**Background**

University laboratories that study walking and motion copying need a bipedal humanoid robot that they can knock about. It walks, climbs steps and mirrors an operator's boxing moves in a pair of gloves. We are a small precision machine shop and build each robot to order, about 50 a year. Each customer keeps one robot and repairs it in house.

**Goals**

- 21 driven axes, shared out so that it can walk, turn and box.
- Standing height at most 1.6 m.
- Mass at most 29.05 kg with gloves.
- Carry 20 kg (200 N) on the torso, also while stepping up.
- Climb steps 150 mm high.
- Bend the knee at least 110°.
- Hold 1 kg in each hand with the arm level, without a time limit.
- Reach at least 550 mm from the shoulder axis to the front of the glove.
- Turn every arm joint at 500°/s or more.
- Work untethered for an hour on a charge, from a 48 V pack.
- Selling price about €45,000.

**Constraints**

- It wears standard 8 oz boxing gloves with wrist straps.
- It works in dry rooms only, always under the laboratory's overhead safety line, which ends in two hooks. The line must hold the robot and its load when power is lost.
- A stop button within reach from behind cuts the drives but not the computer. One failed contact must not defeat it.
- A technician with hand tools should be able to change any drive, without heat or a press.
- Nothing in this price pays for moulds, and one fitter builds each robot at a bench.

# The design

**What a step with 20 kg asks of the legs**

I expect the robot to come out nearer 33 kg than 29, so I size the joints for 33.4 kg plus 200 N, or 528 N on one leg. With a 302 mm thigh and a 278 mm shin, I bend the knee to 90°. The ankle lets the shin lean 42° over a flat foot, so the thigh stands at 48° and the hip 302 cos 48° + 278 cos 42° = 409 mm above the ankle. That lifts the foot 580 - 409 = 171 mm, enough for the 150 mm step. With the weight still over the hip, the knee stands 302 sin 48° = 224 mm off the load's line and needs 528 N x 0.224 m = 118 N m. On one leg, with the hips 190 mm apart, hip roll holds about 528 x 0.095 = 50 N m.

An arm held level carries 1 kg at 505 mm (5.0 N m), its own estimated 1.7 kg at about 250 mm (4.2 N m) and the glove (1.2 N m). That makes about 10.4 N m at the shoulder.

**Twenty-one axes, two drive units**

Each leg gets six axes, each arm four, and the waist one. The head stays fixed and there is no wrist, because a fist in a glove doesn't need one.

One large unit for all 21 joints would be simplest. Its bought parts weigh 0.80 kg against 0.25 kg in a small one, so twelve needless large ones would add about 6.5 kg. A unit tailored to each joint would mean many short batches, which the price forbids. I use two sizes: nine large units at waist, hips and knees, and twelve small ones at ankles and arms. That gives batches of 450 and 600 a year.

| | Large | Small |
|---|---|---|
| Motor, rated / peak | 2.8 / 8.4 N m | 0.47 / 1.25 N m |
| Planetary ratio | 5 x 4 = 20 | 6 x 6 = 36 |
| Output, less a tenth for the gears | 50 / 150 N m | 15 / 40 N m |
| Output speed | 1000°/s | 660°/s |

A 100:1 reducer would let a smaller motor do the work, but 4000 rpm / 100 is only 240°/s, under half of what boxing needs. A crossed roller bearing under each output flange takes the limb's bending. Motors, gear sets and bearings are bought; we turn and mill the cases.

There are no brakes. They would add mass to 21 joints, and the safety line is always there. Two M8 eyes stand on posts above the shoulders for its hooks.

**A knee driven from the thigh**

A large unit on the knee axis would sit 302 mm below the hip. I put it 122 mm below instead, where its share of the leg's swing inertia is (302/122)² = 6.1 times smaller. A 45 mm crank and a link turn the shin one to one.

The lever on the shin points 28° back, so across the range from -2° to 130° the link stays at least 23° from its dead points. Full torque there would load it with 150 / (0.045 x sin 23.3°) = 8.4 kN, too much for the knee unit's output bearing. The controller therefore caps the link at 6 kN. Peak torque is whole between about 9° and 121° of knee bend and falls to 107 N m at the straight end.

The link pulls 48 mm to one side of the shin. Two spherical bearings, 33 mm apart in the shin's fork, share that on a 12 mm steel pin. The nearer one sees 6 x (48 + 16.5) / 33 = 11.7 kN, against 28.5 kN static. The unit's own output bearing has far less in hand. The link passes 30 mm from its middle, so on a 68 mm pitch circle it sees 6 + 2 x 6 x 30 / 68 = 11.3 kN, of 11.7 kN static.

**Ankles that stay light**

Ankle pitch has its small unit 88 mm below the knee and a 42 mm crank. At 42° toe up the link carries 40 / (0.042 x sin 32°) = 1.8 kN. The crank's journal also runs in a stay on the shin, so the link doesn't tilt the unit's own bearing.

The roll unit lies on the foot in front of the ankle. A yoke joins it to the shin, and a post at the heel gives the roll axis its second support.

The second bearings of both ankle axes slide onto their journals, where a screw and a washer hold them. Bonded or pressed on, they would shut in the screws of the unit's output.

**Pelvis and torso**

The two hip roll units hang behind an 8 mm back plate, which a box-shaped keel ties to the deck under the waist unit. The roll units are turned 30° outward, so that two case screws lie toward the keel and share the pull. The keel's lower edge is arched to let the hip brackets swing under it.

The torso is a frame of five 6061 plates. The battery stands on the base plate in front of a bulkhead; computer and power board hang behind it.

**Arms that take a punch**

With 240 mm from shoulder to elbow and 390 mm from elbow to glove tip, reach is 630 mm. The arm hangs on a 50 x 66 x 8 crossed roller bearing outboard of the pitch unit, so the small unit's bearing doesn't carry a blow alone. Shoulder roll has a second bearing on its unit's cap. The forearm ends in a bought 72 mm rubber ball that fills the glove's palm.

**Making fifty a year without moulds**

The frames of legs, pelvis and shoulders are milled from 7075, because they are thin and highly stressed; the torso plates, elbows and most unit cases are 6061. Window corners are rounded for the cutter, and both eyes of a link are bored in one set-up. Most leg pieces serve both sides, turned half round, which saves programs and stock. Of the pieces we make, only shins, drive cheeks and arm sleeves are handed.

Shells and covers are printed in nylon powder with 2 mm walls. Moulds for a dozen shapes would never pay at this volume. Shin covers, battery hoops and soles are cut from sheet.

**Power, stop and cables**

The pack has 26 cells and holds 48 V x 9 Ah = 430 Wh. It gives 90 A, though behind its 80 A fuse only in bursts, so the controller limits a leg to 60 A, an arm to 15 A and their sum to 90 A. Not every joint can have peak torque and speed together.

The stop button on the back has two contacts, each dropping its own relay, and the relays are in series. The computer's 12 V comes from ahead of them.

Each limb is one chain of cables from unit to unit: 8 mm to hips and knees, 6 mm to the ankles and 4 mm in the arms. Loops at the joints pay out as they turn. A 15 A fuse at each knee guards the thinner ankle cables.

**Order of building**

Each drive unit is built and tested alone. Feet go onto shins, shins into thighs, and legs onto the pelvis; then come waist, torso frame, shells and head, and last the arms. Where a joint has a second bearing, that is bonded last, so that it lines up with the unit. The shells come off with the arms on.

**Check against the brief**

- 21 axes: met.
- Height: met, 1415 mm standing straight.
- Mass: missed. I estimate 33.4 kg with gloves, 15 % over. I see no cheap way to shed 4.35 kg, so the buyer must say whether 33.4 kg will do.
- 20 kg on the torso: met in static torque for the seconds of a step, 118 of the knee's 150 N m peak. The knee is rated at 50 N m, so its heat is to be tested. The ankle's 40 N m then keeps the foot's centre of pressure within 40 / 528 = 76 mm ahead of the ankle, though the toe reaches 104 mm. Durability is to be tested.
- 150 mm step: the geometry gives 171 mm; balance is to be tested.
- Knee bend: met, 130°. Past 95° the controller eases the toe-down limit from 58° to 30°, or the two links would meet.
- 1 kg in each hand: met in torque, about 10.4 of 15 N m rated; the motors' heat in a long hold at standstill is to be tested.
- Reach: met, 630 mm.
- Arm speed: met at 48 V, 660°/s. Near the pack's lower end of 39 V about 660 x 39 / 48 = 536°/s is left, so the speed under load is to be measured there.
- One hour: to be tested; the pack allows a mean of 430 W.
- Gloves: met; the ball and the strap hold them.
- Safety line: met at rest, with 53 kg on two eyes rated at 140 kg each in a straight pull. Without power the robot sags onto it; a sudden or slanting pull is to be tested. If the legs give way at once, even a taut line takes twice the weight, 2 x 53 = 106 kg, perhaps on one hook. The eyes are therefore M8, as M6 ones are rated at only 75 kg. At 45° the 140 kg falls to 100 kg, short of those 106, and slack adds to the jerk. So the eyes must become M10, rated at 170 kg at 45°, with wider posts and shell holes, and the test needs both slant and slack.
- Stop button: within reach from behind, 1092 mm above the floor; two contacts and two relays, to be tested.
- Changing drives: met for all 21 units. At shoulders and elbows the second bearing comes away with its screwed ring, stay or lid; whether it lines up again with a new unit is to be tested. Below each arm yaw unit, a punch drives the two dowels, 2 x 8 = 16 mm long together, into the elbow's 37 mm hollow. At the ankles the second bearings hide the output's screws, so they slide off their journals once a screw and a washer are out; for the roll unit, the foot comes off its shin first. The journals are 10 - 9.96 = 0.04 mm under the bearing at the crank, and 8 - 7.96 = 0.04 mm at the heel. The play this adds is to be tested, and so is whether these bearings line up again with a new unit.
- Price: not costed; parts and hours must be added up against the €45,000 before release. Two unit sizes, bought motors and gears, shared left and right pieces and printed covers serve it.

One margin is too thin: the knee unit's output bearing sees 11.3 of 11.7 kN at the link's capped force. That is a static safety of 1.04, where makers ask for 2 or more under shocks, so it needs a stronger bearing or a lower cap on the link. A second margin would be thin, as the hip yaw unit's two rear case screws would see an estimated 6.8 of 7.3 kN with the hip pitch blocked at its unit's 150 N m. Since a broken screw could let a leg go, the controller caps hip pitch at 100 N m, which leaves the screws about 6.8 x 100 / 150 = 4.5 kN. The tests of bearing and screws come first. Stepping up is to be tested with that cap.

The model that follows is still 4.35 kg too heavy, and still has the M8 eyes, that knee bearing and the 6 kN cap. Until the buyer has decided on the mass, the eyes and the bearing or its cap are changed, and the price is added up, it can't be released.

design.py (build123d, millimetres) builds the pieces and their assembly, and ends with product, the parts list, where each made piece names the folder of its shop programs. Part 1 of 5:

FILE: design.py
"""Bipedal humanoid with 21 driven axes, wearing boxing gloves. It faces -y; its left side is +x."""
import math
from bisect import bisect
from collections import defaultdict
from functools import cache, partial
from itertools import accumulate
from types import SimpleNamespace as Sizes

from build123d import *


# ---------------------------------------------------------------- skeleton
HIP_X, HIP_DROP = 95, 125  # half the hip spacing; from the roll axis down to the pitch axis
THIGH, SHIN, ANKLE_Z = 302, 278, 50
SHOULDER_X, SHOULDER_Z = 192, 245  # above the waist unit's output face
UPPER_ARM, FOREARM = 240, 265

HIP_POSE, KNEE_POSE, WAIST_POSE = 14, 33, 38
ARM_POSE = {1: (0, 2, 14, 118), -1: (0, 2, 10, 119)}  # left, right: shoulder pitch, roll, arm yaw inward, elbow
# Limits from standing straight. So that the two links never meet, the controller eases the toe's limit evenly from 58 down at 95 of knee to 30 down at 130
RANGES = {"waist": (-90, 90), "hip roll": (-30, 30), "hip yaw": (-30, 30), "hip pitch": (-45, 100), "knee": (-2, 130),
          "ankle pitch": (-58, 42), "ankle roll": (-20, 20),
          "shoulder pitch": (-60, 170), "shoulder roll": (-10, 130), "arm yaw": (-90, 90), "elbow": (0, 130)}
ROLL_Z = ANKLE_Z + SHIN * math.cos(math.radians(KNEE_POSE - HIP_POSE)) + THIGH * math.cos(math.radians(HIP_POSE)) + HIP_DROP

# ---------------------------------------------------------------- fits and threads
PLAY = 0.04  # off the shaft of a pilot or a bonded seat
TIGHT, PRESS = 0.005, 0.04  # interference of bearing rings and dowels; of gears, bushes and inserts
BOND = 0.02  # on the seat of a ball bearing that is set in retaining compound
FLOAT = 0.08  # on the seat of a unit's second bearing, which lines itself up with the first before its compound sets
SLIP, GRIP = 0.02, 0.02  # on a reamed hole that goes over a dowel; off one that holds it
NIP = 0.2  # the gap that stays open where screws clamp a bearing ring
LEAD_IN = 0.4
PITCH = {2: 0.4, 2.5: 0.45, 3: 0.5, 4: 0.7, 5: 0.8, 6: 1, 8: 1.25, 10: 1.5}
CLEARANCE = {2: 2.4, 2.5: 2.9, 3: 3.4, 4: 4.5, 5: 5.5, 6: 6.6}
COUNTERBORE = {3: 6.5, 4: 8, 5: 9.5}
COUNTERSINK = 2.24  # times the thread, ISO 10642
DRILL_POINT = 140

# ---------------------------------------------------------------- drive units
# Board sockets and cable plugs; sizes are (long, wide, high), pins (behind the mouth, y, hole) from plus and minus on
XT60 = Sizes(socket="Large socket", plug="Large plug", body=(18.2, 15.5, 8.2), nose=(7.5, 13, 6), grip=7.5, cups=(9.5, 11.4, 4.2), hood=(20, 19, 11), tee=13, port=8.2, latch=(10, 2.8, 5),
             pins=((16.35, 3.6, 2.7), (16.35, -3.6, 2.7)))  # XT60PW-M: poles 7.2 apart
XT30 = Sizes(socket="Socket", plug="Plug", body=(13, 14.4, 5.6), nose=(7, 12.4, 4), grip=4, cups=(6, 11.4, 3), hood=(12, 17, 8), tee=7.6, port=6.2, latch=(5, 1.2, 3),
             pins=((10.8, -4.4, 1.9), (10.8, 0.6, 1.9), (10.8, 4.4, 0.8), (8.8, 4.4, 0.8), (3.1, -7, 1), (3.1, 7, 1)))  # XT30 2+2: poles 5 apart, the CAN pair beside them, two anchor legs
LATCH_HOLE, LATCH_T, BARB = 4.5, 1.2, 0.7  # a plug's latch is given by its arm's width, the arm's thickness at the root, and its post's length
# The knee's hood is longer: in it a mini blade fuse guards the thinner cables and the XT30 plugs of both ankle units
FUSE = Sizes(hood=30, x=24.5, holder=(6.7, 16, 7.4), body=(3.8, 10.9, 8.7), blade=(0.8, 2.8, 7), pitch=8.1)
# The mounting face is z = 0, the output points to +z and the socket to +x. Pairs are (front z, rear z).
LARGE = Sizes(
    name="Large", d=110, room=100, hollow=53.4, wall=7, housing=-42, back=-48, end=-72,
    pilot=74, pilot_h=2, lip=71, case_screw=4, case_circle=92, case_count=6, dowel_circle=85, dowel_angles=(60, 180, 300), dowel_z=(3.5, -12.5),
    bearing=(60, 76, 8), bearing_z=-2, clamp_circle=85, clamp_angles=range(15, 360, 60),
    flange=55, rise=9, spigot=20, spigot_h=2.5, out_screw=5, out_circle=38, out_angles=range(30, 360, 60), out_web=4.5, out_tap=9,
    pin=6, pin_circle=38, pin_h=4, shoulder=65, collar=(70.2, 1, -0.5), carrier=(64, 2), carrier_circle=38, carrier_angles=(60, 180, 300), carrier_seat=1.5, recess=(27, 4), relief_z=-4,
    module=0.7, ring_teeth=72, suns=(18, 24), ring=58, ring_fit=-PLAY, ring_z=(-14.5, -35.5), stage2=(-15, -26.5), stage1=(-29.5, -35.5), shank=8, shank_z=-45.5,
    hub=93, hub_t=5, hub_lip=56.5, hub_lobe=3.5, grooves=(-14, -30), slot_w=12.6,
    wall_floor=-2.5, wall_slots=((43, 48), (103, 123), (223, 243), (283, 288), (356, 363)), cover_slots=((43, 64), (103, 137), (176, 197), (223, 244), (283, 317), (356, 377)),
    stator=(64, 90), stack=(-18.5, -32.5), coil=3, slots=18, magnets=(91, 97), magnets_z=(-18, -39),
    bell=(-37.5, -40), nose=14, nose_z=-35.8, rotor_bearing=(15, 24, 5), rotor_bearing_z=-40.5, rotor_span=12, tail=-53.2, target=(10, 2), target_z=-54.2,
    cover_circle=105, cover_angles=(75, 165, 255, 345), cover_web=-46.5, cover_boss=28, seat=(62, 77),
    lead_r=51.8, lead_z=-43.5, lead_bend=6, lead_way=11, lead_hole=26, lead_angle=120, lead_d=2, lead_bush=(10.3, 12, 15),
    board=76, board_z=-57.5, board_circle=68, board_angles=(60, 180, 300), cap=82, cap_wall=1.5, cap_edge=3, cap_seat=-67.5, cap_room=(39.5, -68.3), lamp=(-16, -12),
    link=XT60, can=-12.4, sensor=(28, 13.7), latch=34, ratio=20, rated=50, peak=150, speed=1000)
SMALL = Sizes(
    name="Small", d=57, room=48, hollow=27, housing=-44, back=-46, end=-57,
    pilot=40, pilot_h=1.5, lip=37, case_screw=3, case_circle=49, case_count=4, case_tap=8, dowel_circle=49, dowel_angles=(180,), dowel_z=(2.8, -7.2),
    bearing=(25, 41, 8), bearing_z=-2, clamp_circle=48, clamp_angles=(0, 120, 240),
    flange=30, rise=7, spigot=10, spigot_h=2, out_screw=4, out_circle=20, out_angles=(60, 180, 300), out_web=4, out_tap=7.2,
    pin=4, pin_circle=18, pin_h=3, carrier=(29, 1.5), carrier_circle=0, carrier_angles=(0,), carrier_seat=0.5, stub=(8, -4.5), recess=(10, -4),
    module=0.6, ring_teeth=60, suns=(12, 12), ring=42, ring_fit=-SLIP, ring_z=(-10, -25.5), stage2=(-12.2, -19.2), stage1=(-21.3, -25.5), shank=4, shank_z=-31,
    stator=(20, 41), stack=(-31.3, -41), coil=1.5, slots=12, magnets=(42, 47), magnets_z=(-27.5, -41),
    bell=(-26, -29), nose_z=-26, rotor_bearing=(6, 17, 9), rotor_bearing_z=-31, rotor_span=9, tail=-43.5, target=(4, 4), target_z=-44.8,
    cover_circle=52.5, cover_angles=(60, 180, 300), seat=(36, 48), lead_hole=15.5, lead_angles=(150, 180, 210), lead_d=1.2,
    board=47, board_z=-47, board_circle=41, board_angles=(90, 270), cap=57, cap_wall=1.5, cap_edge=1.5, cap_seat=-54.3,
    link=XT30, latch=21.5, ratio=36, rated=15, peak=40, speed=660)
GROOVE_W, GROOVE_DEPTH = 1.5, 0.3  # two rings round a large housing
GEAR_COVER = Sizes(t=0.8, gap=0.2, recess=53, skirt=66, skirt_h=2.5)  # keeps a large unit's grease in its gears
COVER_SCREW, HEAD_NOTCH, RIB_R = 2.5, 6, 3.5
DOWEL, CLAMP_SCREW, CARRIER_SCREW = 4, 3, 4
LUG_D, LUG_H, LUG_NOTCH, LUG_ANGLES = 5, 2.8, 3, range(0, 360, 60)  # they key a large ring gear in its hub
EAR_D, EAR_H = 5.6, 4.5  # tapped; they key a small ring gear in its housing
BOARD_T = 1.6
CAP_GAP = 0.3  # under a large cap's rim, so that its lobes clamp the thinnest board too

# ---------------------------------------------------------------- pelvis, about the middle of the two roll axes
PLATE_T, THIN_T = 8, 6
ROLL_FACE = 76  # y of the roll units' mounting face
ROLL_PLUG = 30  # outward from upright, so that two of the case's screws lie toward the keel and share the pull there
BACK_PLATE_R = 52
DECK_Z, DECK_T, DECK_D, DECK_TONGUE = 44, 8, 132, 44
POST_D, POST_CIRCLE, WAIST_RING_T = 9, 121, 6
WAIST_PLUG = 50  # from +x: it lies in the open, beside the keel
KEEL_W, KEEL_WALL, KEEL_FRONT, KEEL_APRON, KEEL_HEEL = 26, 4, -60, 18, -44
KEEL_ARCH, KEEL_HEEL_Y = (-50, 38), 42  # z and radius of the hollow that the yaw brackets swing into; where the heel begins
KEEL_BOLTS = [(x, z) for x in (-15, 15) for z in (-35, 26)]
DECK_BOLTS = [(x, y) for x in (-20, 20) for y in (-54, 62)]
TONGUE_BOLTS, TONGUE_THREAD = (-32, 32), 10
IMU_SIZE, IMU_BOLTS, IMU_Z = (24, 10, 24), (-8, 8), -6
YAW_FACE = -36  # z of the yaw units' mounting face
UPRIGHT_T, HORN_Y, BRACKET_R = 10, 32, 30
YAW_PAD_T, YAW_LEG_T = 10, 10
HIP_PITCH_PEAK = 100  # N m, the controller's cap; it spares the yaw unit's rear case screws

# ---------------------------------------------------------------- thigh, about the hip pitch axis; z runs through both units
THIGH_W, THIGH_WEB = 28, 4  # half the width; the plates' thickness at the units
KNEE_UNIT, THIGH_LEAN = 122, 4  # the line of the units leans forward of the line from hip to knee
HIP_R, KNEE_UNIT_R, KNEE_R, KNEE_W = 58, 63, 23, 11
THIGH_BOLTS = [(-53, -158), (-30, -181), (30, -181), (53, -158)]
THIGH_DOWEL, THIGH_DOWELS = (6, 16, 9), [(-57, -145), (57, -145)]  # diameter, length, depth in the knee block; they carry the link's force
THIGH_TAPER = (-193, -240)
KNEE_AT = (THIGH * math.sin(math.radians(THIGH_LEAN)), -THIGH * math.cos(math.radians(THIGH_LEAN)))
KNEE_BEARING, KNEE_GAP = Sizes(bore=12, outer=22, ball=18, ball_w=10, ring_w=7, shoulder=19), 0.5  # GE 12 C, one in each cheek of the shin
KNEE_CRANK, KNEE_LEVER_ANGLE = 45, 28  # the lever points back from the shin's axis; at both ends of the range it is over 23 from its dead point
KNEE_LINK = math.hypot(KNEE_AT[0], KNEE_AT[1] + KNEE_UNIT)
KNEE_STOP_W = 4.5  # half the lug that meets the floor of the shin's fork
CRANK_T, LINK_T, BUSH_L = 10, 9.8, 8
# A link's stud is sunk in a fitted seat and drawn down by a screw through it; its neck is the screw's seat
KNEE_STUD = Sizes(d=14, head=18, seat=9, screw=5, length=20, neck=6, room=9.5, eye=12, tip=13)
ANKLE_STUD = Sizes(d=10, head=14, seat=5, screw=3, length=16, neck=6.5, room=6, eye=10, tip=10)
STUD_HEAD, STUD_ROOT, STUD_PLAY = 2.5, 0.5, 0.01
THIGH_CLIP, BLOCK_CLIP = (-14, -184), (-6, -246)  # (y, z) of the cable clips' screws

# ---------------------------------------------------------------- shin, about the knee, and foot, about the ankle
SHIN_W, BLADE_W, SHIN_WEB = 22, 9, 3
ANKLE_UNIT, ANKLE_UNIT_R, ANKLE_R = 88, 32.5, 13.5
SHIN_TAPER, FORK_FLOOR = (-126, -164), (-22, -51)
SHIN_COVER, COVER_T, COVER_R = [(-19, -165), (-15, -209), (25, -209), (27, -165)], 1.5, 4
SHIN_COVER_BOLTS = [(-6, -187), (14, -187)]
ANKLE_BEARING = Sizes(bore=8, outer=16, ball=13, ball_w=8, ring_w=5, shoulder=13)  # GE 8 C, one in each cheek of the yoke
ANKLE_CRANK, ANKLE_LEVER_DROP = 42, 16
# A GE 10 C in a stay on the shin takes the ankle crank's journal in the link's plane, so the link doesn't tilt the unit's bearing
CRANK_BEARING = Sizes(bore=10, outer=19, ball=16, ball_w=9, ring_w=6)
ANKLE_STAY = Sizes(r=12.5, t=7, legs=[(27, -21), (-27, -21)], leg=12, spigot=8, spigot_h=3, screw_z=18.5)
YOKE_W, YOKE_SLOT, YOKE_TAIL, YOKE_H, YOKE_WALL = 19.5, 13, 10, 15, 7
YOKE_BRIDGE, BRIDGE_Z = (65, 75), (-16, 10)  # it closes the yoke and carries the heel bearing's pin
HEEL_POST, HEEL_R, HEEL_FOOT, HEEL_BOLTS = (76, 84), 12, (14, 68, 8), [(-9, 79), (9, 79)]  # its foot: half width, front, height
HEEL_COLLAR, JOURNAL_WASHER = 10, (4.3, 12, 1)  # the collar of the heel's pin leaves the way to the output's screws free
FOOT_FACE, FOOT_WALL, FOOT_WALL_R = -44, 6, 30
FOOT_TOE, FOOT_HEEL, FOOT_W, FOOT_CORNER, FOOT_T, SOLE_T = -103, 85, 31, 15, 10, 8
SOLE_LIP, SOLE_HOLE = 1, 8
FOOT_TOP = FOOT_T + SOLE_T - ANKLE_Z
FOOT_RAIL = (18, FOOT_WALL_R, -66, -20, 9)  # inner x, outer x, front y, rear y, height
FOOT_BOLTS = [(x, y) for x in (-24, 24) for y in (-58, -28)]
FOOT_CLIP, FOOT_THREAD = (-41, -26), 7.5  # (y, z) of the cable clip's screw; depth of the blind threads
CLIP = Sizes(wide=10, t=1.2, bend=1, hole=4.4, screw=8, end=13, legs=2.6)  # screw and end lie so far beyond the cable's side
LEG_CABLE, ANKLE_CABLE, ARM_CABLE = 8, 6, 4  # their power cores have 4, 1.5 and 0.75 mm2

# ---------------------------------------------------------------- torso, about the waist unit's output face
SIDE_X, SIDE_T, SIDE_Y, FRAME_TOP = 100, 6, 32, 289
FRAME_BOLTS = (-22, 0, 22)
BULKHEAD_T, BULKHEAD_Z, BULKHEAD_BOLTS = 6, (10, 212), (30, 110, 196)
SHELL_BOLT_Y, BELLY_BOLTS, TOP_SHELL_BOLT = 24, (94, 114, 143, 165), (72, 22)  # the upper screws stand upright, clear of the shoulder cups
BACK_BOLTS, SIDE_CLIP = (BELLY_BOLTS[0], BELLY_BOLTS[-1]), (25.5, 60)
# 26 cells of 21.7 x 71 in holders, 7 + 6 to a tier, take 156 x 43 x 146; protection board and fuse lie in a pod on the pack's front
BATTERY, BATTERY_POD, BATTERY_Z, BATTERY_EARS = (160, 50, 152), (140, 16, 56), 84, [(x, z) for x in (-91, 91) for z in (36, 116)]
LUG_T, HOOP_T, HOOP_W, HOOP_BEND, HOOP_END = 2, 1.5, 16, 2, 98  # two hoops hold the battery to the bulkhead
COMPUTER, COMPUTER_Z, COMPUTER_EARS = (112, 38, 106), 76, [(x, z) for x in (-63, 63) for z in (40, 112)]
POWER_BOARD, POWER_Z, POWER_HOLES = (188, 68), 166, [(-88, 30), (88, 30), (-62, -30), (62, -30)]
STANDOFF, STANDOFF_STUD = 8, 4
POWER_OUTLETS = {"leg": (XT60, 78, -1), "arm": (XT30, 62, 1)}  # socket, its x on each side, and lower or upper edge
POWER_PORTS = {"battery": (0, 34), "bridge": (31, 34), "fan": (-24, 34), "stop": (-22, 8), "computer": (-50, -15), "charger": (48, 27), "pack": (36, 11)}
FAN, FAN_T, FAN_PITCH, FAN_AT = 40, 10, 32, (25, 185)
BRIDGE, BRIDGE_AT, BRIDGE_EARS = (48, 18, 34), (-45, 181), (-29, 29)
PANEL_Y, STOP_Z = 102, 228  # flat seats in the back shell
SWITCH_X, CHARGE_X, SWITCH_Z = 24, -24, 185  # the battery's button and its charging socket
PANEL_THREAD, PANEL_NUT = 12, 14
SWITCH = Sizes(head=14, head_h=1.5, button=9, travel=1.5, thread=12, depth=18, tab=2.5, tab_l=5)
CHARGE = Sizes(front=9.5, back=6.5, flange=15, flange_t=2, bore=9.6, pin=1, pin_circle=5.4, cup=3.5)
EYE_X, EYE_POST, EYE_THREAD, NECK_BOLTS = 80, (20, 48), 15, [(x, y) for x in (-40, 40) for y in (-18, 18)]  # the posts lift the rope eyes out of the shell
WALL = 2  # of the printed covers
# Rows of the covers: height, half width, front, back, fullness
BELLY_ROWS = [(-52, 106, -73, 88, 3), (11, 114, -77, 97, 3), (76, 117, -87, 104, 3), (148, 121, -103, 107, 2.9), (205, 124, -115, 107, 2.8)]
CHEST_ROWS = [BELLY_ROWS[-1], (232, 124, -108, 106, 2.8), (276, 122, -91, 102, 2.8), (301, 115, -78, 87, 2.7), (325, 90, -64, 64, 2.5),
              (346, 60, -52, 47, 2.4), (368, 44, -40, 41, 2.4)]
HEM = [(-58, -58), (-52, -47), (-38, -24), (-16, -12), (40, -8), (130, 0)]  # (y, z) of the lower edge
COLLAR = [(-80, 325), (-48, 325), (-40, 348), (-22, 367), (0, 362), (24, 346), (80, 338)]
CHEST_TAB = (15, -110.7, -108.5, 8)  # half width, front, back, reach; the belly shell closes over it
ARM_HOLE, ROPE_HOLE, CHEST_HOLES = 73, 22, [(54, 283), (76, 277)]
GROMMET = Sizes(x=102, z=314.7, lean=40, hole=8, bore=5, panel=1.5, flange=12, flange_t=1.8)  # where an arm's cable leaves the shell's seam
TOP_CLIP_X = 59  # the screw of the clip that holds that cable, in the top plate's rear edge
NECK_ROWS = [(FRAME_TOP, 31, -35, 35, 2.6), (360, 31, -35, 35, 2.6), (424, 30, -38, 30, 2.6)]
HEAD_ROWS = [(368, 20, -65, -30, 2.3), (379, 33, -74, -13, 2.3), (398, 45, -81, 8, 2.3), (428, 56, -89, 33, 2.3), (458, 63, -94, 44, 2.3), (551, 65, -95, 46, 2.3)]
CROWN = 62
VISOR_SEAM = [(-50, 355), (-60, 400), (-63, 440), (-54, 476), (-26, 506), (14, 526), (60, 536)]
VISOR_BOLT, VISOR_LUG, SKULL_BOLTS = (-38, 468), (48, 55), [(-15, -20), (15, -20), (0, -4)]

# ---------------------------------------------------------------- arm, about the shoulder, the elbow
# The pitch axis' main bearing lies between shell and cup, in a ring on the side plate; a hub clamps it to the bracket's stem
SHOULDER_BEARING, SHOULDER_BEARING_X = (50, 66, 8), -66
SHOULDER_HUB = Sizes(collar=55, collar_t=2.5, screw_circle=42, screw_angles=range(0, 360, 60))
SHOULDER_RING = Sizes(d=71, lugs=27.5, lug_r=4.5, lug_h=7, spigot=1.5, spigot_bore=58)
STEM, STEM_BORE, SHOULDER_BLOCK, ARM_PLATE_T, RING_R = 34, 28, (-62, -56), 6, 29.5
BARREL_D, BARREL_END, RIB_W, RIB_BLEND, RIB_ROOT = 65, -15, 14, 22, 6.5  # a rim round the roll unit, and its rib
SHOULDER_CLIP, SHOULDER_CLIP_ANGLE = (-46, 21), 70  # (x, z) of a cable clip's screw, and the way from it to the cable
# The roll axis' second bearing runs on a journal on its unit's cap, in a stay that is dowelled to a post of the arm bracket
ROLL_CAP = Sizes(lid=2.5, boss=20, boss_z=-52, shoulder=10.5, journal_z=-57.5)
ROLL_STAY = Sizes(r=11.5, end=-55, post_top=-35, post_t=8, bolts=[(0, -39.5), (0, -49.5)], dowels=[(-9.5, -44.5), (9.5, -44.5)])
SHOULDER_ROLL_FACE, ARM_YAW_FACE, ARM_YAW_PLUG = -23, -135, 45  # the plug points back and outward
ARM_W, ARM_EAR, ARM_Y, ARM_STRIP, ARM_TRUSS = 14, 10, 36, 3, (-36, -64)  # a closed frame round the yaw unit; half width and half depth
CUP_BOLTS, SADDLE_R, CUP_CABLE, CUP_SLIT = (-32, 32), 46.5, (-53, 20), 5
CUP_ROWS = [(-65, 50, -54, 40, 2.2), (-54, 61, -64, 47, 2.3), (-40, 66, -68, 49, 2.4), (-22, 64, -64, 48, 2.5), (-4, 58, -54, 45, 2.6)]  # x, half depth, bottom, top, fullness
SLEEVE_ROWS = [(-151, 34, 38, 2.4), (-138, 37, 42, 2.7), (-100, 38, 43, 2.7), (-66, 39, 44, 2.7), (-42, 40, 49, 2.7), (-20, 43, 57, 2.8), (-6, 44, 60, 2.8), (44, 44, 60, 2.8)]
SLEEVE_SEAM, SLEEVE_BOLTS, SLEEVE_TIES = -26, (-52, -138), [(-27, -54), (27, -54)]
SLEEVE_HOLE, SLEEVE_HOLES, SLEEVE_SIDE_HOLE = 5, [(32, 5), (32, -18)], -111  # in the front and the outer side
TUBE_D, TUBE_BORE, TUBE_FLOOR = 54, 49, 6
ELBOW_R, ELBOW_TOP, ELBOW_FACE, ELBOW_WEB, ELBOW_SPIGOT = 31, 35, -29, 4, 12
LID_T, LID_BOLTS = 4, [(-22, 28), (22, 28)]
CHEEK_X, CHEEK_T, CHEEK_R = 36, 6, 20
ELBOW_BEARING = (8, 19, 6)
FOREARM_Y, FOREARM_BASE, FOREARM_HALF, CHEEK_BOLTS = 22, (-54, -72), 22, (-15, 15)
FOREARM_POST, POST_SEAT, POST_THREAD = 9, 3, 15  # two posts through the forearm's root, sunk in the drive cheek
FOREARM_ROWS = [(-70, 33, 22, 4), (-84, 28, 24, 2.8), (-110, 25, 25, 2.2), (-170, 23, 23, 2), (-232, 20, 20, 2)]  # z, half width, half depth, fullness
BALL_D, BALL_PEG = 72, 30
# About the forearm's axis: z, inner x, outer x, front y, back y, fullness
GLOVE_ROWS = [(-212, -34, 35, -37, 35, 2.4), (-245, -42, 45, -53, 41, 2.4), (-280, -49, 51, -66, 44, 2.5), (-315, -54, 52, -73, 47, 2.7), (-390, -56, 50, -74, 50, 2.9)]
CUFF_ROWS = [(-146, -35, 35, -35, 36, 2.6), (-180, -38, 39, -39, 40, 2.6), (-200, -37, 38, -37, 39, 2.6), (-226, -31, 32, -32, 32, 2.5)]
STRAP_ROWS = [(-156, -38, 38, -38, 39, 2.6), (-180, -40, 41, -41, 42, 2.6), (-198, -39, 40, -39, 41, 2.6)]
THUMB_ROWS = [(-238, -28, -4, -38, -14, 2.2), (-290, -62, -18, -80, -38, 2.2), (-345, -70, -28, -88, -46, 2.2)]


# ================================================================ sketching and feature helpers
def polar(r, angle):
    return r * math.cos(math.radians(angle)), r * math.sin(math.radians(angle))


def facing(origin, z_dir, x_dir):
    return Plane(origin=origin, x_dir=x_dir, z_dir=z_dir).location


def circle_of(d, angles, z=0.0, at=Location(), flip=False):
    """Places on a bolt circle; their z points out of the work."""
    return [at * Pos(*polar(d / 2, a), z) * Rot(180 * flip, 0, 0) for a in angles]


def outline(*corners):
    """A face inside a taut band laid anticlockwise round circles (x, y, r): r < 0 is a hollow, no r a sharp corner."""
    rounds = [(Vector(c[0], c[1]), c[2] if len(c) > 2 else 0) for c in corners]
    runs = []
    for (a, ra), (b, rb) in zip(rounds, rounds[1:] + rounds[:1]):
        way = (b - a).normalized().rotate(Axis.Z, math.degrees(math.asin((ra - rb) / (b - a).length)))
        out = Vector(way.Y, -way.X)
        runs.append((a + out * ra, b + out * rb, way))
    edges = []
    for (start, end, way), (onward, _, _) in zip(runs, runs[1:] + runs[:1]):
        edges.append(Edge.make_line(start, end))
        if (onward - end).length > 1e-6:
            edges.append(Edge.make_tangent_arc(end, way, onward))
    return Face(Wire(edges))


def rounded_off(radius, *corners):
    """A polygon with all its corners rounded."""
    face = outline(*corners)
    return face.fillet_2d(radius, face.vertices())


def half_section(*corners):
    """The face in XZ that a turned piece is revolved from: corners (diameter, z), with a third value where one is chamfered."""
    spots, points = [Vector(c[0] / 2, 0, c[1]) for c in corners], []
    for k, (corner, spot) in enumerate(zip(corners, spots)):
        beside = (spots[k - 1], spots[(k + 1) % len(spots)])
        points += [spot + (other - spot).normalized() * corner[2] for other in beside] if len(corner) > 2 else [spot]
    return Face(Wire.make_polygon(points))


def prism(face, axis, start, end, mode=Mode.ADD):
    """Extrudes a face between two values on an axis. The face is drawn in (y, z) for X, (x, z) for Y and (x, y) for Z."""
    plane, way = {"X": (Plane.YZ, Vector(1, 0, 0)), "Y": (Plane.XZ, Vector(0, 1, 0)), "Z": (Plane.XY, Vector(0, 0, 1))}[axis]
    extrude(face.moved(Location(way * min(start, end)) * plane.location), abs(end - start), dir=way, mode=mode)


def disc(d, x=0.0, y=0.0):
    return Face(Wire.make_circle(d / 2)).moved(Pos(x, y))


def lobed(r, angles, at, lobe, corner):
    """A round room of radius r, less a lobe round a screw or pin at radius `at` and each angle."""
    c = r - corner + 0.02
    aside = math.degrees(math.acos((c * c + at * at - (lobe + corner + 0.3) ** 2) / (2 * c * at)))
    return outline(*(p for a in angles for p in ((0, 0, r), (*polar(c, a - aside), corner), (*polar(at, a), -lobe), (*polar(c, a + aside), corner))))


def arc_slot(outer, wide, start, end):
    """A curved slot inside a radius; its round ends are centred at two angles."""
    arc, corners = Edge.make_three_point_arc, ((outer, start), (outer, end), (outer - wide, end), (outer - wide, start))
    a, b, c, d = (polar(*corner) for corner in corners)
    return Face(Wire([arc(a, polar(outer, (start + end) / 2), b), Edge.make_tangent_arc(b, polar(1, end + 90), c),
                      arc(c, polar(outer - wide, (start + end) / 2), d), Edge.make_tangent_arc(d, polar(1, start - 90), a)]))


def oblong(x0, x1, y0, y1, radius=0.0):
    corners = (x0, y0), (x1, y0), (x1, y1), (x0, y1)
    return rounded_off(radius, *corners) if radius else outline(*corners)


def bore(places, *steps):
    """Cuts a stepped hole at each place: (diameter, depth) from the mouth inward."""
    cutter = Solid.revolve(half_section((0, -steps[0][1]), *((d, -z) for d, z in steps), *([(0, -steps[-1][1])] if steps[-1][0] else [])), 360, Axis.Z)
    with Locations(*places):
        add(cutter, mode=Mode.SUBTRACT)


def plain_holes(places, d, depth, lead=0.0):
    bore(places, *([(d + 2 * lead, 0), (d, lead)] if lead else [(d, 0)]), (d, depth))


def tapped_holes(places, m, depth, through=False):
    core, drilled = m - PITCH[m], depth + 1.5 * PITCH[m] + 0.2
    point = core / 2 / math.tan(math.radians(DRILL_POINT / 2))
    bore(places, (m, 0), (m, depth), *([] if through else [(core, depth), (core, drilled), (0, drilled + point)]))


def countersunk_holes(places, m, depth):
    bore(places, (COUNTERSINK * m, 0), (CLEARANCE[m], (COUNTERSINK * m - CLEARANCE[m]) / 2), (CLEARANCE[m], depth))


def counterbored_holes(seats, m, web, above):
    """From the seats of the screws' heads: a web under them, a counterbore above."""
    bore(seats, (COUNTERBORE[m], -above), (COUNTERBORE[m], 0), (CLEARANCE[m], 0), (CLEARANCE[m], web))


def bearing_bore(at, d, half):
    """Right through along x, with a lead-in at both ends."""
    bore([facing((half, *at), (1, 0, 0), (0, 1, 0))], (d + 2 * LEAD_IN, 0), (d, LEAD_IN), (d, 2 * half - LEAD_IN), (d + 2 * LEAD_IN, 2 * half))


def seat_floor(size, inside):
    """x of the shoulder under a spherical bearing's outer ring, where its ball begins at x = inside."""
    return inside + (size.ball_w - size.ring_w) / 2


def fork_seats(size, inside, outside):
    """A seat in each cheek of a fork, open to the outside. They are bored from two sides; the spherical bearings line themselves up."""
    seat, deep = size.outer + BOND, outside - seat_floor(size, inside)
    plain_holes([facing((outside, 0, 0), (1, 0, 0), (0, 1, 0))], size.shoulder, 2 * outside)
    plain_holes([facing((side * outside, 0, 0), (side, 0, 0), (0, 1, 0)) for side in (-1, 1)], seat, deep, LEAD_IN)


def case_bolts(u, at, thick):
    return circle_of(u.case_circle, [(k + 0.5) * 360 / u.case_count for k in range(u.case_count)], thick, at)


def output_bolts(u, at, web):
    return circle_of(u.out_circle, u.out_angles, u.rise + web, at)


def case_seat(u, at, thick, lead=LEAD_IN, turns=(0,)):
    """The pilot bore, dowel holes and countersunk holes of a plate that lies on the face of a unit standing at `at`, or turned from there."""
    plain_holes([at * Rot(180, 0, 0)], u.pilot, thick, lead)
    plain_holes(circle_of(u.dowel_circle, [a + turn for a in u.dowel_angles for turn in turns], 0, at, flip=True), DOWEL + SLIP, thick)
    countersunk_holes(case_bolts(u, at, thick), u.case_screw, thick)


def stud_seats(places, stud, thread, through=True):
    """The fitted seat of a link's stud, and the thread under it."""
    plain_holes(places, stud.d, stud.seat, LEAD_IN)
    tapped_holes([p * Pos(0, 0, -stud.seat) for p in places], stud.screw, thread, through)


def output_seat(u, at, thick, web):
    """The pilot bore, dowel holes and screw holes of a link that lies on the output flange of a unit standing at `at`."""
    deep = thick if thick <= 20 else 12
    plain_holes([at * Pos(0, 0, u.rise) * Rot(180, 0, 0)], u.spigot, deep, LEAD_IN)
    plain_holes(circle_of(u.pin_circle, (0, 120, 240), u.rise, at, flip=True), u.pin + SLIP, deep, LEAD_IN)
    if web < thick:
        counterbored_holes(output_bolts(u, at, web), u.out_screw, web, thick - web)
    else:
        plain_holes(output_bolts(u, at, web), CLEARANCE[u.out_screw], web)


def mirrored(make):
    """The right-hand fellow of a left-hand piece."""
    with BuildPart() as part:
        add(make())
        mirror(about=Plane.YZ, mode=Mode.REPLACE)
    return part.part


# ================================================================ lofted bodies
def loft_section(x, y0, y1, z0, z1, n, mid):
    """The outline across X at x: y0 to y1 wide at height mid, z0 to z1 high. n: 2 an ellipse, 3 full, 6 nearly square."""
    y, half, edges = (y0 + y1) / 2, (y1 - y0) / 2, []
    for high in (z1 - mid, z0 - mid):
        turns = [k * math.pi / 400 for k in range(401)]
        rise = [abs(math.sin(t)) ** (2 / n) if 0 < k < 400 else 0 for k, t in enumerate(turns)]
        fine = [Vector(x, y + half * math.copysign(abs(math.cos(t)) ** (2 / n), math.cos(t)), mid + high * r) for t, r in zip(turns, rise)]
        run = [0, *accumulate((b - a).length for a, b in zip(fine, fine[1:]))]
        spots = [(bisect(run, s := run[-1] * k / 12) - 1, s) for k in range(1, 12)]
        points = [fine[0], *(fine[i] + (fine[i + 1] - fine[i]) * ((s - run[i]) / (run[i + 1] - run[i])) for i, s in spots), fine[-1]]
        ways = [Vector(0, 0, way * high).normalized() * (run[-1] / 12) for way in (1, -1)]
        edges.append(Edge.make_spline(points, ways, parameters=list(range(13)), scale=False))
    return Wire(edges)


def closing_rows(row, depth, how):
    """Rows that close an end over depth: a "dome", or a "cushion", which stays fuller along Z."""
    x, y0, y1, z0, z1, n, mid = row
    y, rows = (y0 + y1) / 2, []
    for f in (0.06, 0.12, 0.2, 0.3, 0.4, 0.5, 0.6, 0.7, 0.8, 0.87, 0.93, 0.97, 0.99, 1):
        fz = f ** 0.55 if how == "cushion" else f
        rows.append((x + depth * (1 - math.sqrt(1 - f * f)), y + (y0 - y) * f, y + (y1 - y) * f, mid + (z0 - mid) * fz, mid + (z1 - mid) * fz, n, mid))
    return rows


def evened(rows):
    """Rows at even steps, on curves that pass through the given ones and never overshoot them."""
    steps = [math.hypot(b[0] - a[0], max(abs(v - u) for u, v in zip(a[1:5], b[1:5]))) for a, b in zip(rows, rows[1:])]
    rates = [[(v - u) / h for u, v in zip(a, b)] for a, b, h in zip(rows, rows[1:], steps)]
    slopes = [rates[0], *([2 * p * q / (p + q) if p * q > 0 else 0 for p, q in zip(a, b)] for a, b in zip(rates, rates[1:])), rates[-1]]
    out, count = [], min(max(round(sum(steps) / 13), 12), 30)
    for i in range(count):
        s, k = i * sum(steps) / (count - 1), 0
        while k < len(steps) - 1 and s > steps[k]:
            s, k = s - steps[k], k + 1
        t, h = s / steps[k], steps[k]
        out.append([(1 + 2 * t) * (1 - t) ** 2 * a + t * (1 - t) ** 2 * h * p + t * t * (3 - 2 * t) * b + t * t * (t - 1) * h * q
                    for a, b, p, q in zip(rows[k], rows[k + 1], slopes[k], slopes[k + 1])])
    return out


UPRIGHT = Plane(origin=(0, 0, 0), x_dir=(0, 0, 1), z_dir=(0, 1, 0))  # rows run up z; their y is x and their z is y


def lofted(rows, wall=0.0, start=None, end=None, past=1.0, at=UPRIGHT):
    """A smooth solid through rows (x, y0, y1, z0, z1, n, mid); start and end (depth, how) close it. With wall: the room inside it."""
    rows = sorted((*r[:6], r[6] if len(r) > 6 else (r[3] + r[4]) / 2) for r in rows)
    if wall:
        near = [(rows[max(k - 1, 0)], rows[min(k + 1, len(rows) - 1)]) for k in range(len(rows))]
        rows = [(r[0], *(r[i] + wall * math.hypot(1, (b[i] - a[i]) / (b[0] - a[0])) * (1 if i % 2 else -1) for i in range(1, 5)), *r[5:]) for r, (a, b) in zip(rows, near)]
    for way, how in ((1, start), (-1, end)):
        first, rest = (rows[0], rows[1:]) if way > 0 else (rows[-1], rows[-2::-1])
        first = (first[0] + way * (wall if how else -past * bool(wall)), *first[1:])
        rows = ((closing_rows(first, way * (how[0] - wall), how[1]) if how else [first]) + rest)[::way]
    return Solid.make_loft([at * loft_section(*r) for r in evened(rows)])


def centred(rows, mid=None):
    """Rows (z, half width, front, back, n) of a body that is the same left and right."""
    return [(z, -w, w, front, back, n, *([] if mid is None else [mid])) for z, w, front, back, n in rows]


def beside_curve(points, *closing):
    """The face between a smooth curve through points and the straight way back by the closing corners."""
    back = [points[-1], *closing, points[0]]
    return Face(Wire([Edge.make_spline([Vector(p) for p in points]), *(Edge.make_line(a, b) for a, b in zip(back, back[1:]))]))


# ================================================================ drive units: inside
def socket_place(u):
    """The middle of the socket's mouth, at the rim of the board's rear side."""
    return Pos(u.board / 2, 0, u.board_z - BOARD_T - u.link.body[2] / 2)


def lead_ends(u):
    """(x, y) where the three phase leads reach the board."""
    if u is SMALL:
        return [polar(u.lead_hole, a) for a in u.lead_angles]
    return [tuple(Vector(u.lead_hole + out, aside).rotate(Axis.Z, u.lead_angle))[:2] for out, aside in ((1.5, -2.2), (-2.3, 0), (1.5, 2.2))]


def cover_bolts(u, z):
    return circle_of(u.cover_circle, u.cover_angles, z, flip=True)


def head_notches(u, seat, rear):
    """Notches in the rim that take the heads of the cover screws."""
    for a in u.cover_angles:
        prism(outline((*polar(u.cover_circle / 2, a), HEAD_NOTCH / 2), (*polar(u.d, a), HEAD_NOTCH / 2)), "Z", seat, rear, Mode.SUBTRACT)


def ring_lugs(u, d, high, mode):
    """The lugs or ears at the rear end of a ring gear, or their notches."""
    for a in LUG_ANGLES if u is LARGE else u.clamp_angles:
        lug = disc(d, *polar(u.ring / 2 - 0.5, a)) if u is LARGE else outline((*polar(u.ring / 2 - d, a), d / 2), (*polar(u.clamp_circle / 2, a), d / 2))
        prism(lug, "Z", u.ring_z[1], u.ring_z[1] + high, mode)


def clamp_bolts(u, z=0.0):
    """The screws that draw the hub, or the small ring gear, against the output bearing's outer ring."""
    return circle_of(u.clamp_circle, u.clamp_angles, z)


def carrier_bolts(u, z):
    """The screws that clamp the output bearing's inner ring between flange and carrier."""
    return circle_of(u.carrier_circle, u.carrier_angles, z)


def lead_way(u, start, end):
    """The plan of a notch for the phase leads, between two radii."""
    return oblong(start, end, -u.lead_way / 2, u.lead_way / 2, 3.3).moved(Rot(0, 0, u.lead_angle))


def housing_section(u):
    seat, step = u.bearing[1] - TIGHT, u.ring_z[0] + NIP
    inside = [(u.room, -u.wall), (seat, -u.wall, LEAD_IN)] if u is LARGE else [(u.room, u.ring_z[1]), (u.ring, u.ring_z[1], LEAD_IN), (u.ring, step), (seat, step, 0.3)]
    root = u.d - 2 * GROOVE_DEPTH
    grooves = [c for z in (u.grooves if u is LARGE else ()) for c in ((u.d, z), (root, z), (root, z - GROOVE_W), (u.d, z - GROOVE_W))]
    return half_section((u.lip, u.pilot_h), (u.pilot - PLAY, u.pilot_h, LEAD_IN), (u.pilot - PLAY, 0), (u.d, 0, 0.5), *grooves, (u.d, u.housing),
                        (u.room, u.housing), *inside, (seat, u.bearing_z), (u.lip, u.bearing_z))


def make_housing(u):
    """Its wall is milled thin between the ribs, which take the cover's screws and centre its pilot."""
    with BuildPart() as housing:
        revolve(housing_section(u), Axis.Z)
        prism(lobed(u.hollow, u.cover_angles, u.cover_circle / 2, RIB_R, 6.5 if u is LARGE else 4.5), "Z", -u.wall if u is LARGE else u.ring_z[1], u.housing, Mode.SUBTRACT)
        tapped_holes(cover_bolts(u, u.housing), COVER_SCREW, 7)
        plain_holes(circle_of(u.dowel_circle, u.dowel_angles), DOWEL - GRIP, u.wall if u is LARGE else 1 - u.dowel_z[1], LEAD_IN)
        if u is LARGE:
            tapped_holes(case_bolts(u, Location(), 0), u.case_screw, u.wall, through=True)
            countersunk_holes(clamp_bolts(u), CLAMP_SCREW, u.wall)
            for span in u.wall_slots:  # to save weight
                prism(arc_slot(u.hollow, u.slot_w, *span), "Z", u.wall_floor, -u.wall, Mode.SUBTRACT)
        else:
            tapped_holes(case_bolts(u, Location(), 0), u.case_screw, u.case_tap)
            countersunk_holes(clamp_bolts(u), CLAMP_SCREW, -u.ring_z[1])
            plain_holes(circle_of(u.case_circle + 0.5, [s * a for s in (-1, 1) for a in (16, 30, 61, 75, 89, 103, 150, 164)]), 4.5, 22)  # to save weight
            ring_lugs(u, EAR_D + 0.1, EAR_H + 2 * NIP, Mode.SUBTRACT)
    return housing.part


def hub_section(u=LARGE):
    front, rear = -u.wall - NIP, -u.wall - NIP - u.hub_t
    seat, floor, neck = u.bearing[1], u.bearing_z - u.bearing[2], u.stator[0] + 4
    return half_section((u.lip, floor), (seat, floor), (seat, front, LEAD_IN), (u.hub, front), (u.hub, rear), (neck + 6, rear), (neck, rear - 3), (neck, u.stack[0]),
                        (u.stator[0] - PLAY, u.stack[0]), (u.stator[0] - PLAY, u.ring_z[1], LEAD_IN), (u.ring, u.ring_z[1], LEAD_IN), (u.ring, u.ring_z[0]), (u.hub_lip, u.ring_z[0]),
                        (u.hub_lip, u.ring_z[0] + 1), (u.lip - 5, floor - 2.5))


def make_stator_hub(u=LARGE):
    """Clamps the output bearing, and carries the ring gear inside and the stator outside. Three dowels take their torque to the housing."""
    with BuildPart() as hub:
        revolve(hub_section(u), Axis.Z)
        front, lobes = -u.wall - NIP, sorted((*u.clamp_angles, *u.dowel_angles))
        prism(disc(u.d).cut(outline(*((*polar(u.clamp_circle / 2, a), u.hub_lobe) for a in lobes))), "Z", front, front - u.hub_t, Mode.SUBTRACT)
        tapped_holes(clamp_bolts(u, front), CLAMP_SCREW, u.hub_t, through=True)
        plain_holes(circle_of(u.dowel_circle, u.dowel_angles, front), DOWEL + SLIP, u.hub_t, LEAD_IN)
        prism(lead_way(u, u.bearing[1] / 2 + 1.2, u.hub), "Z", front, front - u.hub_t, Mode.SUBTRACT)
        ring_lugs(u, LUG_D + 0.1, LUG_NOTCH, Mode.SUBTRACT)
    return hub.part


def gear_cover_section(u=LARGE):
    k, seat, hole = GEAR_COVER, u.ring_z[1], u.nose + 2 * GEAR_COVER.gap
    return half_section((hole, u.nose_z), (k.recess, u.nose_z), (k.recess, seat), (u.stator[0], seat), (u.stator[0], seat + k.skirt_h, 0.3), (k.skirt, seat + k.skirt_h),
                        (k.skirt, u.nose_z - k.t, 0.3), (hole, u.nose_z - k.t))


def make_gear_cover():
    """Bonded over the hub's end, it shuts the gears off from the motor. Its only gap is round the bell's nose, which the grease is flung away from."""
    with BuildPart() as cover:
        revolve(gear_cover_section(), Axis.Z)
    return cover.part


def flange_section(u):
    journal, rear, top = u.bearing[0] + TIGHT, u.bearing_z - u.bearing[2] + NIP, u.rise + u.spigot_h
    hole, head, (room, roof) = CLEARANCE[CARRIER_SCREW], COUNTERBORE[CARRIER_SCREW], u.recess
    if u is LARGE:  # a collar runs close inside the housing's lip, and keeps grit off the bearing's seal
        collar, high, low = u.collar
        shoulder, middle = [(u.flange, high), (collar, high, 0.3), (collar, low), (u.shoulder, low), (u.shoulder, u.bearing_z)], [(0, roof), (0, top)]
    else:
        shoulder, middle = [(u.flange, u.bearing_z)], [(hole, roof), (hole, u.carrier_seat), (head, u.carrier_seat), (head, top)]
    return half_section((u.spigot - PLAY, top, LEAD_IN), (u.spigot - PLAY, u.rise), (u.flange, u.rise, 0.5), *shoulder, (journal, u.bearing_z),
                        (journal, rear, LEAD_IN), (room, rear), (room, roof), *middle)


def make_output_flange(u):
    with BuildPart() as flange:
        revolve(flange_section(u), Axis.Z)
        rear = u.bearing_z - u.bearing[2]
        tapped_holes(output_bolts(u, Location(), 0), u.out_screw, u.out_tap)
        plain_holes(circle_of(u.pin_circle, (0, 120, 240), u.rise), u.pin, u.rise - rear)
        if u is LARGE:
            counterbored_holes(carrier_bolts(u, u.carrier_seat), CARRIER_SCREW, u.carrier_seat - rear, u.rise - u.carrier_seat)
            prism(lobed(u.bearing[0] / 2 - 3, (0, 120, 240), u.pin_circle / 2, u.pin, 4.5), "Z", u.relief_z, rear, Mode.SUBTRACT)  # to save weight
    return flange.part


def bell_section(u):
    front, rear = u.bell
    spigot, rim, step, shaft = u.magnets[0] - PLAY, u.magnets[1] - 0.6, u.magnets_z[u is LARGE], u.rotor_bearing[0] + TIGHT
    edge = [(u.nose, u.nose_z), (u.nose, front), (spigot, front, LEAD_IN), (spigot, step), (rim, step), (rim, rear, LEAD_IN)] if u is LARGE else [(rim, front), (rim, step), (spigot, step), (spigot, rear, LEAD_IN)]
    pocket, floor = u.target[0] + 0.05, u.target_z + u.target[1]
    inside = [(u.shank, floor)] if u is LARGE else [(0, floor), (0, u.shank_z - 0.5), (u.shank, u.shank_z - 0.5)]
    return half_section((u.shank, u.nose_z), *edge, (shaft + 2.5, rear), (shaft + 2.5, u.rotor_bearing_z), (shaft, u.rotor_bearing_z), (shaft, u.tail, 0.3), (pocket, u.tail), (pocket, floor), *inside)


def make_rotor_bell(u):
    with BuildPart() as bell:
        revolve(bell_section(u), Axis.Z)
        plain_holes(circle_of(0.62 * u.magnets[0], range(0, 360, 60), u.bell[0]), 23 if u is LARGE else 8, u.bell[0] - u.bell[1])
    return bell.part

def cover_section(u):
    pilot, seat, front = u.room - (0.1 if u is LARGE else PLAY), u.rotor_bearing[1] + BOND, u.rotor_bearing_z
    floor, rim, lip = front - u.rotor_span, u.seat[1] - 0.2, u.rotor_bearing[1] - 3
    if u is LARGE:
        inner, recess = [(seat, front, LEAD_IN), (pilot, front, LEAD_IN)], floor - 1
    else:  # the small stator sits on the cover
        spigot, step = u.stator[0] - PLAY, u.housing + 1
        inner, recess = [(seat, front, 0.3), (spigot, front, 0.3), (spigot, u.stack[1]), (spigot + 3, u.stack[1]), (spigot + 3, step), (pilot, step, 0.3)], u.back + 0.5
    return half_section(*inner, (pilot, u.housing), (u.d, u.housing), (u.d, u.back), (rim, u.back), (rim, u.board_z, 0.3), (u.seat[0], u.board_z),
                        (u.seat[0], recess), (lip, recess), (lip, floor), (seat, floor))


def board_bolts(u, z):
    return circle_of(u.board_circle, u.board_angles, z, flip=True)


def lead_bush_place(u):
    return Pos(*polar(u.lead_hole + 1, u.lead_angle), u.cover_web)


def make_lead_bush(u=LARGE):
    """Keeps the phase leads off the edge of their hole in the rear cover."""
    with BuildPart() as bush:
        (inner, hole, flange), end = u.lead_bush, -2
        revolve(half_section((inner, 0.6), (flange, 0.6), (flange, 0), (hole - 0.1, 0), (hole - 0.1, end), (inner, end)), Axis.Z)
    return bush.part


def make_lead_guard(u=LARGE):
    """A duct between the phase leads and the rotor; its flanks are bonded to the housing's wall. Drawn at angle 0."""
    with BuildPart() as guard:
        x, z, top = u.lead_r - u.lead_bend, u.lead_z + u.lead_bend, u.stack[0] + u.coil
        r, half, end = u.lead_bend - u.lead_d / 2 - 0.1, u.lead_way / 2 - 1, u.lead_hole + u.lead_bush[2] / 2 + 2
        prism(outline((end, top), (end, z - r), (x, z, r), (x + r, top)), "Y", -half, half)
        for side in (-1, 1):
            prism(disc(2 * u.hollow) & oblong(x, u.d, *sorted((side * half, side * (half - 1)))), "Z", top, u.housing + 0.1)
        prism(outline((end, top), (end, z - r + 1), (x, z, r - 1), (x + r - 1, top)), "Y", -half, half, Mode.SUBTRACT)
    return guard.part


def make_rear_cover(u):
    with BuildPart() as cover:
        revolve(cover_section(u), Axis.Z)
        plain_holes(cover_bolts(u, u.back), CLEARANCE[COVER_SCREW], u.housing - u.back)
        if u is LARGE:
            head_notches(u, u.back + 3, u.back)
            prism(lobed(u.room / 2 - 2, u.out_angles, u.case_circle / 2, 4.5, 6.5).cut(disc(u.cover_boss)), "Z", u.rotor_bearing_z, u.cover_web, Mode.SUBTRACT)
            prism(lobed(u.seat[1] / 2 - 2, u.board_angles, u.board_circle / 2, 4, 5.5).cut(disc(u.cover_boss)), "Z", u.back, u.board_z, Mode.SUBTRACT)
            for span in u.cover_slots:  # the phase leads pass through the second
                prism(arc_slot(u.hollow, u.slot_w, *span), "Z", u.rotor_bearing_z, u.cover_web, Mode.SUBTRACT)
            plain_holes([lead_bush_place(u)], u.lead_bush[1], u.cover_web - u.back)
            tapped_holes([p * Rot(180, 0, 0) for p in case_bolts(u, Location(), u.back)], u.case_screw, u.rotor_bearing_z - u.back, through=True)
            tapped_holes(board_bolts(u, u.board_z), 3, 7.5)
        else:
            plain_holes(circle_of(2 * u.lead_hole, u.lead_angles, u.housing + 1), 3, 3)
            plain_holes([Pos(u.board / 2 - behind, y, u.board_z) * Rot(180, 0, 0) for behind, y, _ in u.link.pins[-2:]], 3, u.housing + 1 - u.board_z)  # for the socket's anchor legs
            tapped_holes(board_bolts(u, u.board_z), 2, u.housing + 1 - u.board_z, through=True)
    return cover.part


def cap_section(u):
    rim, ceiling = u.back - CAP_GAP * (u is LARGE), u.end + u.cap_wall
    room = [(u.seat[1], rim), (u.seat[1], u.board_z - BOARD_T), (0, u.board_z - BOARD_T)] if u is LARGE else [(u.seat[1], rim, 0.3), (u.seat[1], ceiling), (0, ceiling)]
    return half_section((0, u.end), (u.cap, u.end, u.cap_edge), (u.cap, rim), *room)


def roll_cap_section(u=SMALL):
    k, journal, seat = ROLL_CAP, ANKLE_BEARING.bore - PLAY, u.seat[1] - 0.2 + PLAY
    end = k.journal_z - ANKLE_BEARING.ball_w
    return half_section((0, end), (journal, end, LEAD_IN), (journal, k.journal_z), (k.shoulder, k.journal_z), (k.shoulder, u.end), (u.cap, u.end, u.cap_edge), (u.cap, u.back),
                        (seat, u.back, 0.3), (seat, k.boss_z), (0, k.boss_z))


def make_cap(u, journal=False):
    """journal: the cap of a shoulder roll unit, which keeps its full wall and carries a bearing."""
    with BuildPart() as cap:
        revolve((roll_cap_section if journal else cap_section)(u), Axis.Z)
        if u is LARGE:  # three lobes clamp the board
            prism(lobed(u.board / 2, u.board_angles, u.board_circle / 2, 5, 4.5), "Z", u.back, u.end + u.cap_wall, Mode.SUBTRACT)
            prism(lobed(u.cap_room[0], u.board_angles, u.board_circle / 2, 5, 4.5), "Z", u.back, u.cap_room[1], Mode.SUBTRACT)
            counterbored_holes(board_bolts(u, u.cap_seat), 3, u.board_z - u.cap_seat, u.cap_seat - u.end)
            plain_holes([Pos(*u.lamp, u.end + u.cap_wall)], 3, u.cap_wall)
        else:
            if journal:
                prism(disc(u.board + 0.6).cut(disc(ROLL_CAP.boss)), "Z", ROLL_CAP.boss_z, u.end + ROLL_CAP.lid, Mode.SUBTRACT)
            else:
                prism(lobed(u.hollow, u.cover_angles, u.cover_circle / 2, RIB_R + 1, 4.5), "Z", u.back, u.end + u.cap_wall, Mode.SUBTRACT)
            head_notches(u, u.cap_seat, u.end)
            plain_holes(cover_bolts(u, u.cap_seat), CLEARANCE[COVER_SCREW], u.back - u.cap_seat)
        half = u.link.hood[1] / 2 + 0.5
        prism(oblong(u.board / 4, u.cap, *((u.can - 4, u.sensor[1] + 5) if u is LARGE else (-half, half)), 4.5 if journal else 0), "Z", u.back, u.end + u.cap_wall, Mode.SUBTRACT)  # window of the sockets
        plain_holes([Pos(u.latch, 0, u.end + u.cap_wall)], LATCH_HOLE, u.cap_wall)
    return cap.part


def socket_holes(link, mouth):
    """In a board, for a socket on its top whose mouth faces along the x of `mouth`."""
    for behind, y, d in link.pins:
        plain_holes([mouth * Pos(-behind, -y, BOARD_T)], d, BOARD_T)


def make_driver_board(u):
    """Bare board; its underside is the one with the encoder chip."""
    with BuildPart() as board:
        prism(disc(u.board), "Z", 0, BOARD_T)
        plain_holes(circle_of(u.board_circle, u.board_angles, BOARD_T), 3.2 if u is LARGE else 2.2, BOARD_T)
        plain_holes([Pos(x, -y, BOARD_T) for x, y in lead_ends(u)], u.lead_d + 0.3, BOARD_T)  # the board lies face down in the unit
        socket_holes(u.link, Pos(u.board / 2, 0))
    return board.part


def make_ring(inner, outer, width):
    with BuildPart() as ring:
        revolve(half_section((inner, 0), (outer, 0), (outer, width), (inner, width)), Axis.Z)
    return ring.part


def make_inner_ring(d, outer, width):
    with BuildPart() as ring:
        land = d + (outer - d) * 0.32
        revolve(half_section((d, 0, 0.3), (land, 0), (land, width), (d, width, 0.3)), Axis.Z)
    return ring.part


def make_outer_ring(d, outer, width):
    """Drawn in one with its balls or rollers, cage and shields"""
    with BuildPart() as ring:
        gap, land = d + (outer - d) * 0.32 + 0.1, outer - (outer - d) * 0.32
        revolve(half_section((outer, 0, 0.3), (outer, width, 0.3), (land, width), (land, width - 0.3), (gap, width - 0.3), (gap, 0.3), (land, 0.3), (land, 0)), Axis.Z)
    return ring.part


def make_bearing_ball(size):
    with BuildPart() as ball:
        Sphere(size.ball / 2)
        prism(disc(size.outer).cut(disc(size.bore)), "Z", -size.ball_w / 2, size.ball_w / 2, Mode.INTERSECT)
    return ball.part


def make_bearing_race(size):
    with BuildPart() as race:
        half = size.ring_w / 2
        revolve(half_section((0, -half), (size.outer, -half, 0.3), (size.outer, half, 0.3), (0, half)), Axis.Z)
        Sphere(size.ball / 2 + 0.02, mode=Mode.SUBTRACT)
    return race.part


def make_stator(u):
    """Laminated stack with one coil on each tooth."""
    with BuildPart() as stator:
        (inner, outer), (front, rear) = u.stator, u.stack
        revolve(half_section((inner, front), (outer, front), (outer, rear), (inner, rear)), Axis.Z)
        root = inner / 2 + 3.5
        with Locations((0, 0, (front + rear) / 2)), PolarLocations((root + outer / 2 - 2) / 2, u.slots):
            Box(outer / 2 - 2 - root, 1.7 * math.pi * root / u.slots, front - rear + 2 * u.coil)
    return stator.part


def make_magnet_ring(u):
    with BuildPart() as ring:
        (inner, outer), (front, rear) = u.magnets, u.magnets_z
        revolve(half_section((inner, front), (outer, front), (outer, rear), (inner, rear)), Axis.Z)
    return ring.part


def make_ring_gear(u):
    """Like the other parts of the bought gear set, it is drawn to its pitch circle, without teeth"""
    with BuildPart() as ring:
        pitch, (front, rear) = u.module * u.ring_teeth + 0.2, u.ring_z
        revolve(half_section((0, front), (u.ring + u.ring_fit, front, 0.3), (u.ring + u.ring_fit, rear), (0, rear)), Axis.Z)
        ring_lugs(u, *((LUG_D, LUG_H) if u is LARGE else (EAR_D, EAR_H)), Mode.ADD)
        prism(disc(pitch), "Z", front, rear, Mode.SUBTRACT)
        if u is SMALL:
            plain_holes(clamp_bolts(u, rear + EAR_H), CLAMP_SCREW, EAR_H)
    return ring.part


def planets(u, sun, span):
    """Three planets of a stage, at their pitch circles."""
    for a in (0, 120, 240):
        prism(disc(u.module * (u.ring_teeth - sun) / 2 - 0.2, *polar(u.module * (u.ring_teeth + sun) / 4, a)), "Z", *span)


def make_sun(u):
    """Its shank has a straight knurl."""
    with BuildPart() as sun:
        pitch, top, shank = u.module * u.suns[0] - 0.2, u.stage1[0] - 0.3, u.shank + PRESS
        revolve(half_section((0, top), (pitch, top), (pitch, u.nose_z), (shank, u.nose_z), (shank, u.shank_z, 0.3), (0, u.shank_z)), Axis.Z)
    return sun.part


def make_first_carrier(u):
    """The first stage's carrier and planets, with the second stage's sun; the planets turn on their pins"""
    with BuildPart() as carrier:
        prism(disc(u.module * (u.ring_teeth - 4)), "Z", u.stage2[1] - 0.5, u.stage1[0])
        prism(disc(u.module * u.suns[1] - 0.2), "Z", u.stage2[0] - 0.3, u.stage1[0])
        planets(u, u.suns[0], u.stage1)
    return carrier.part
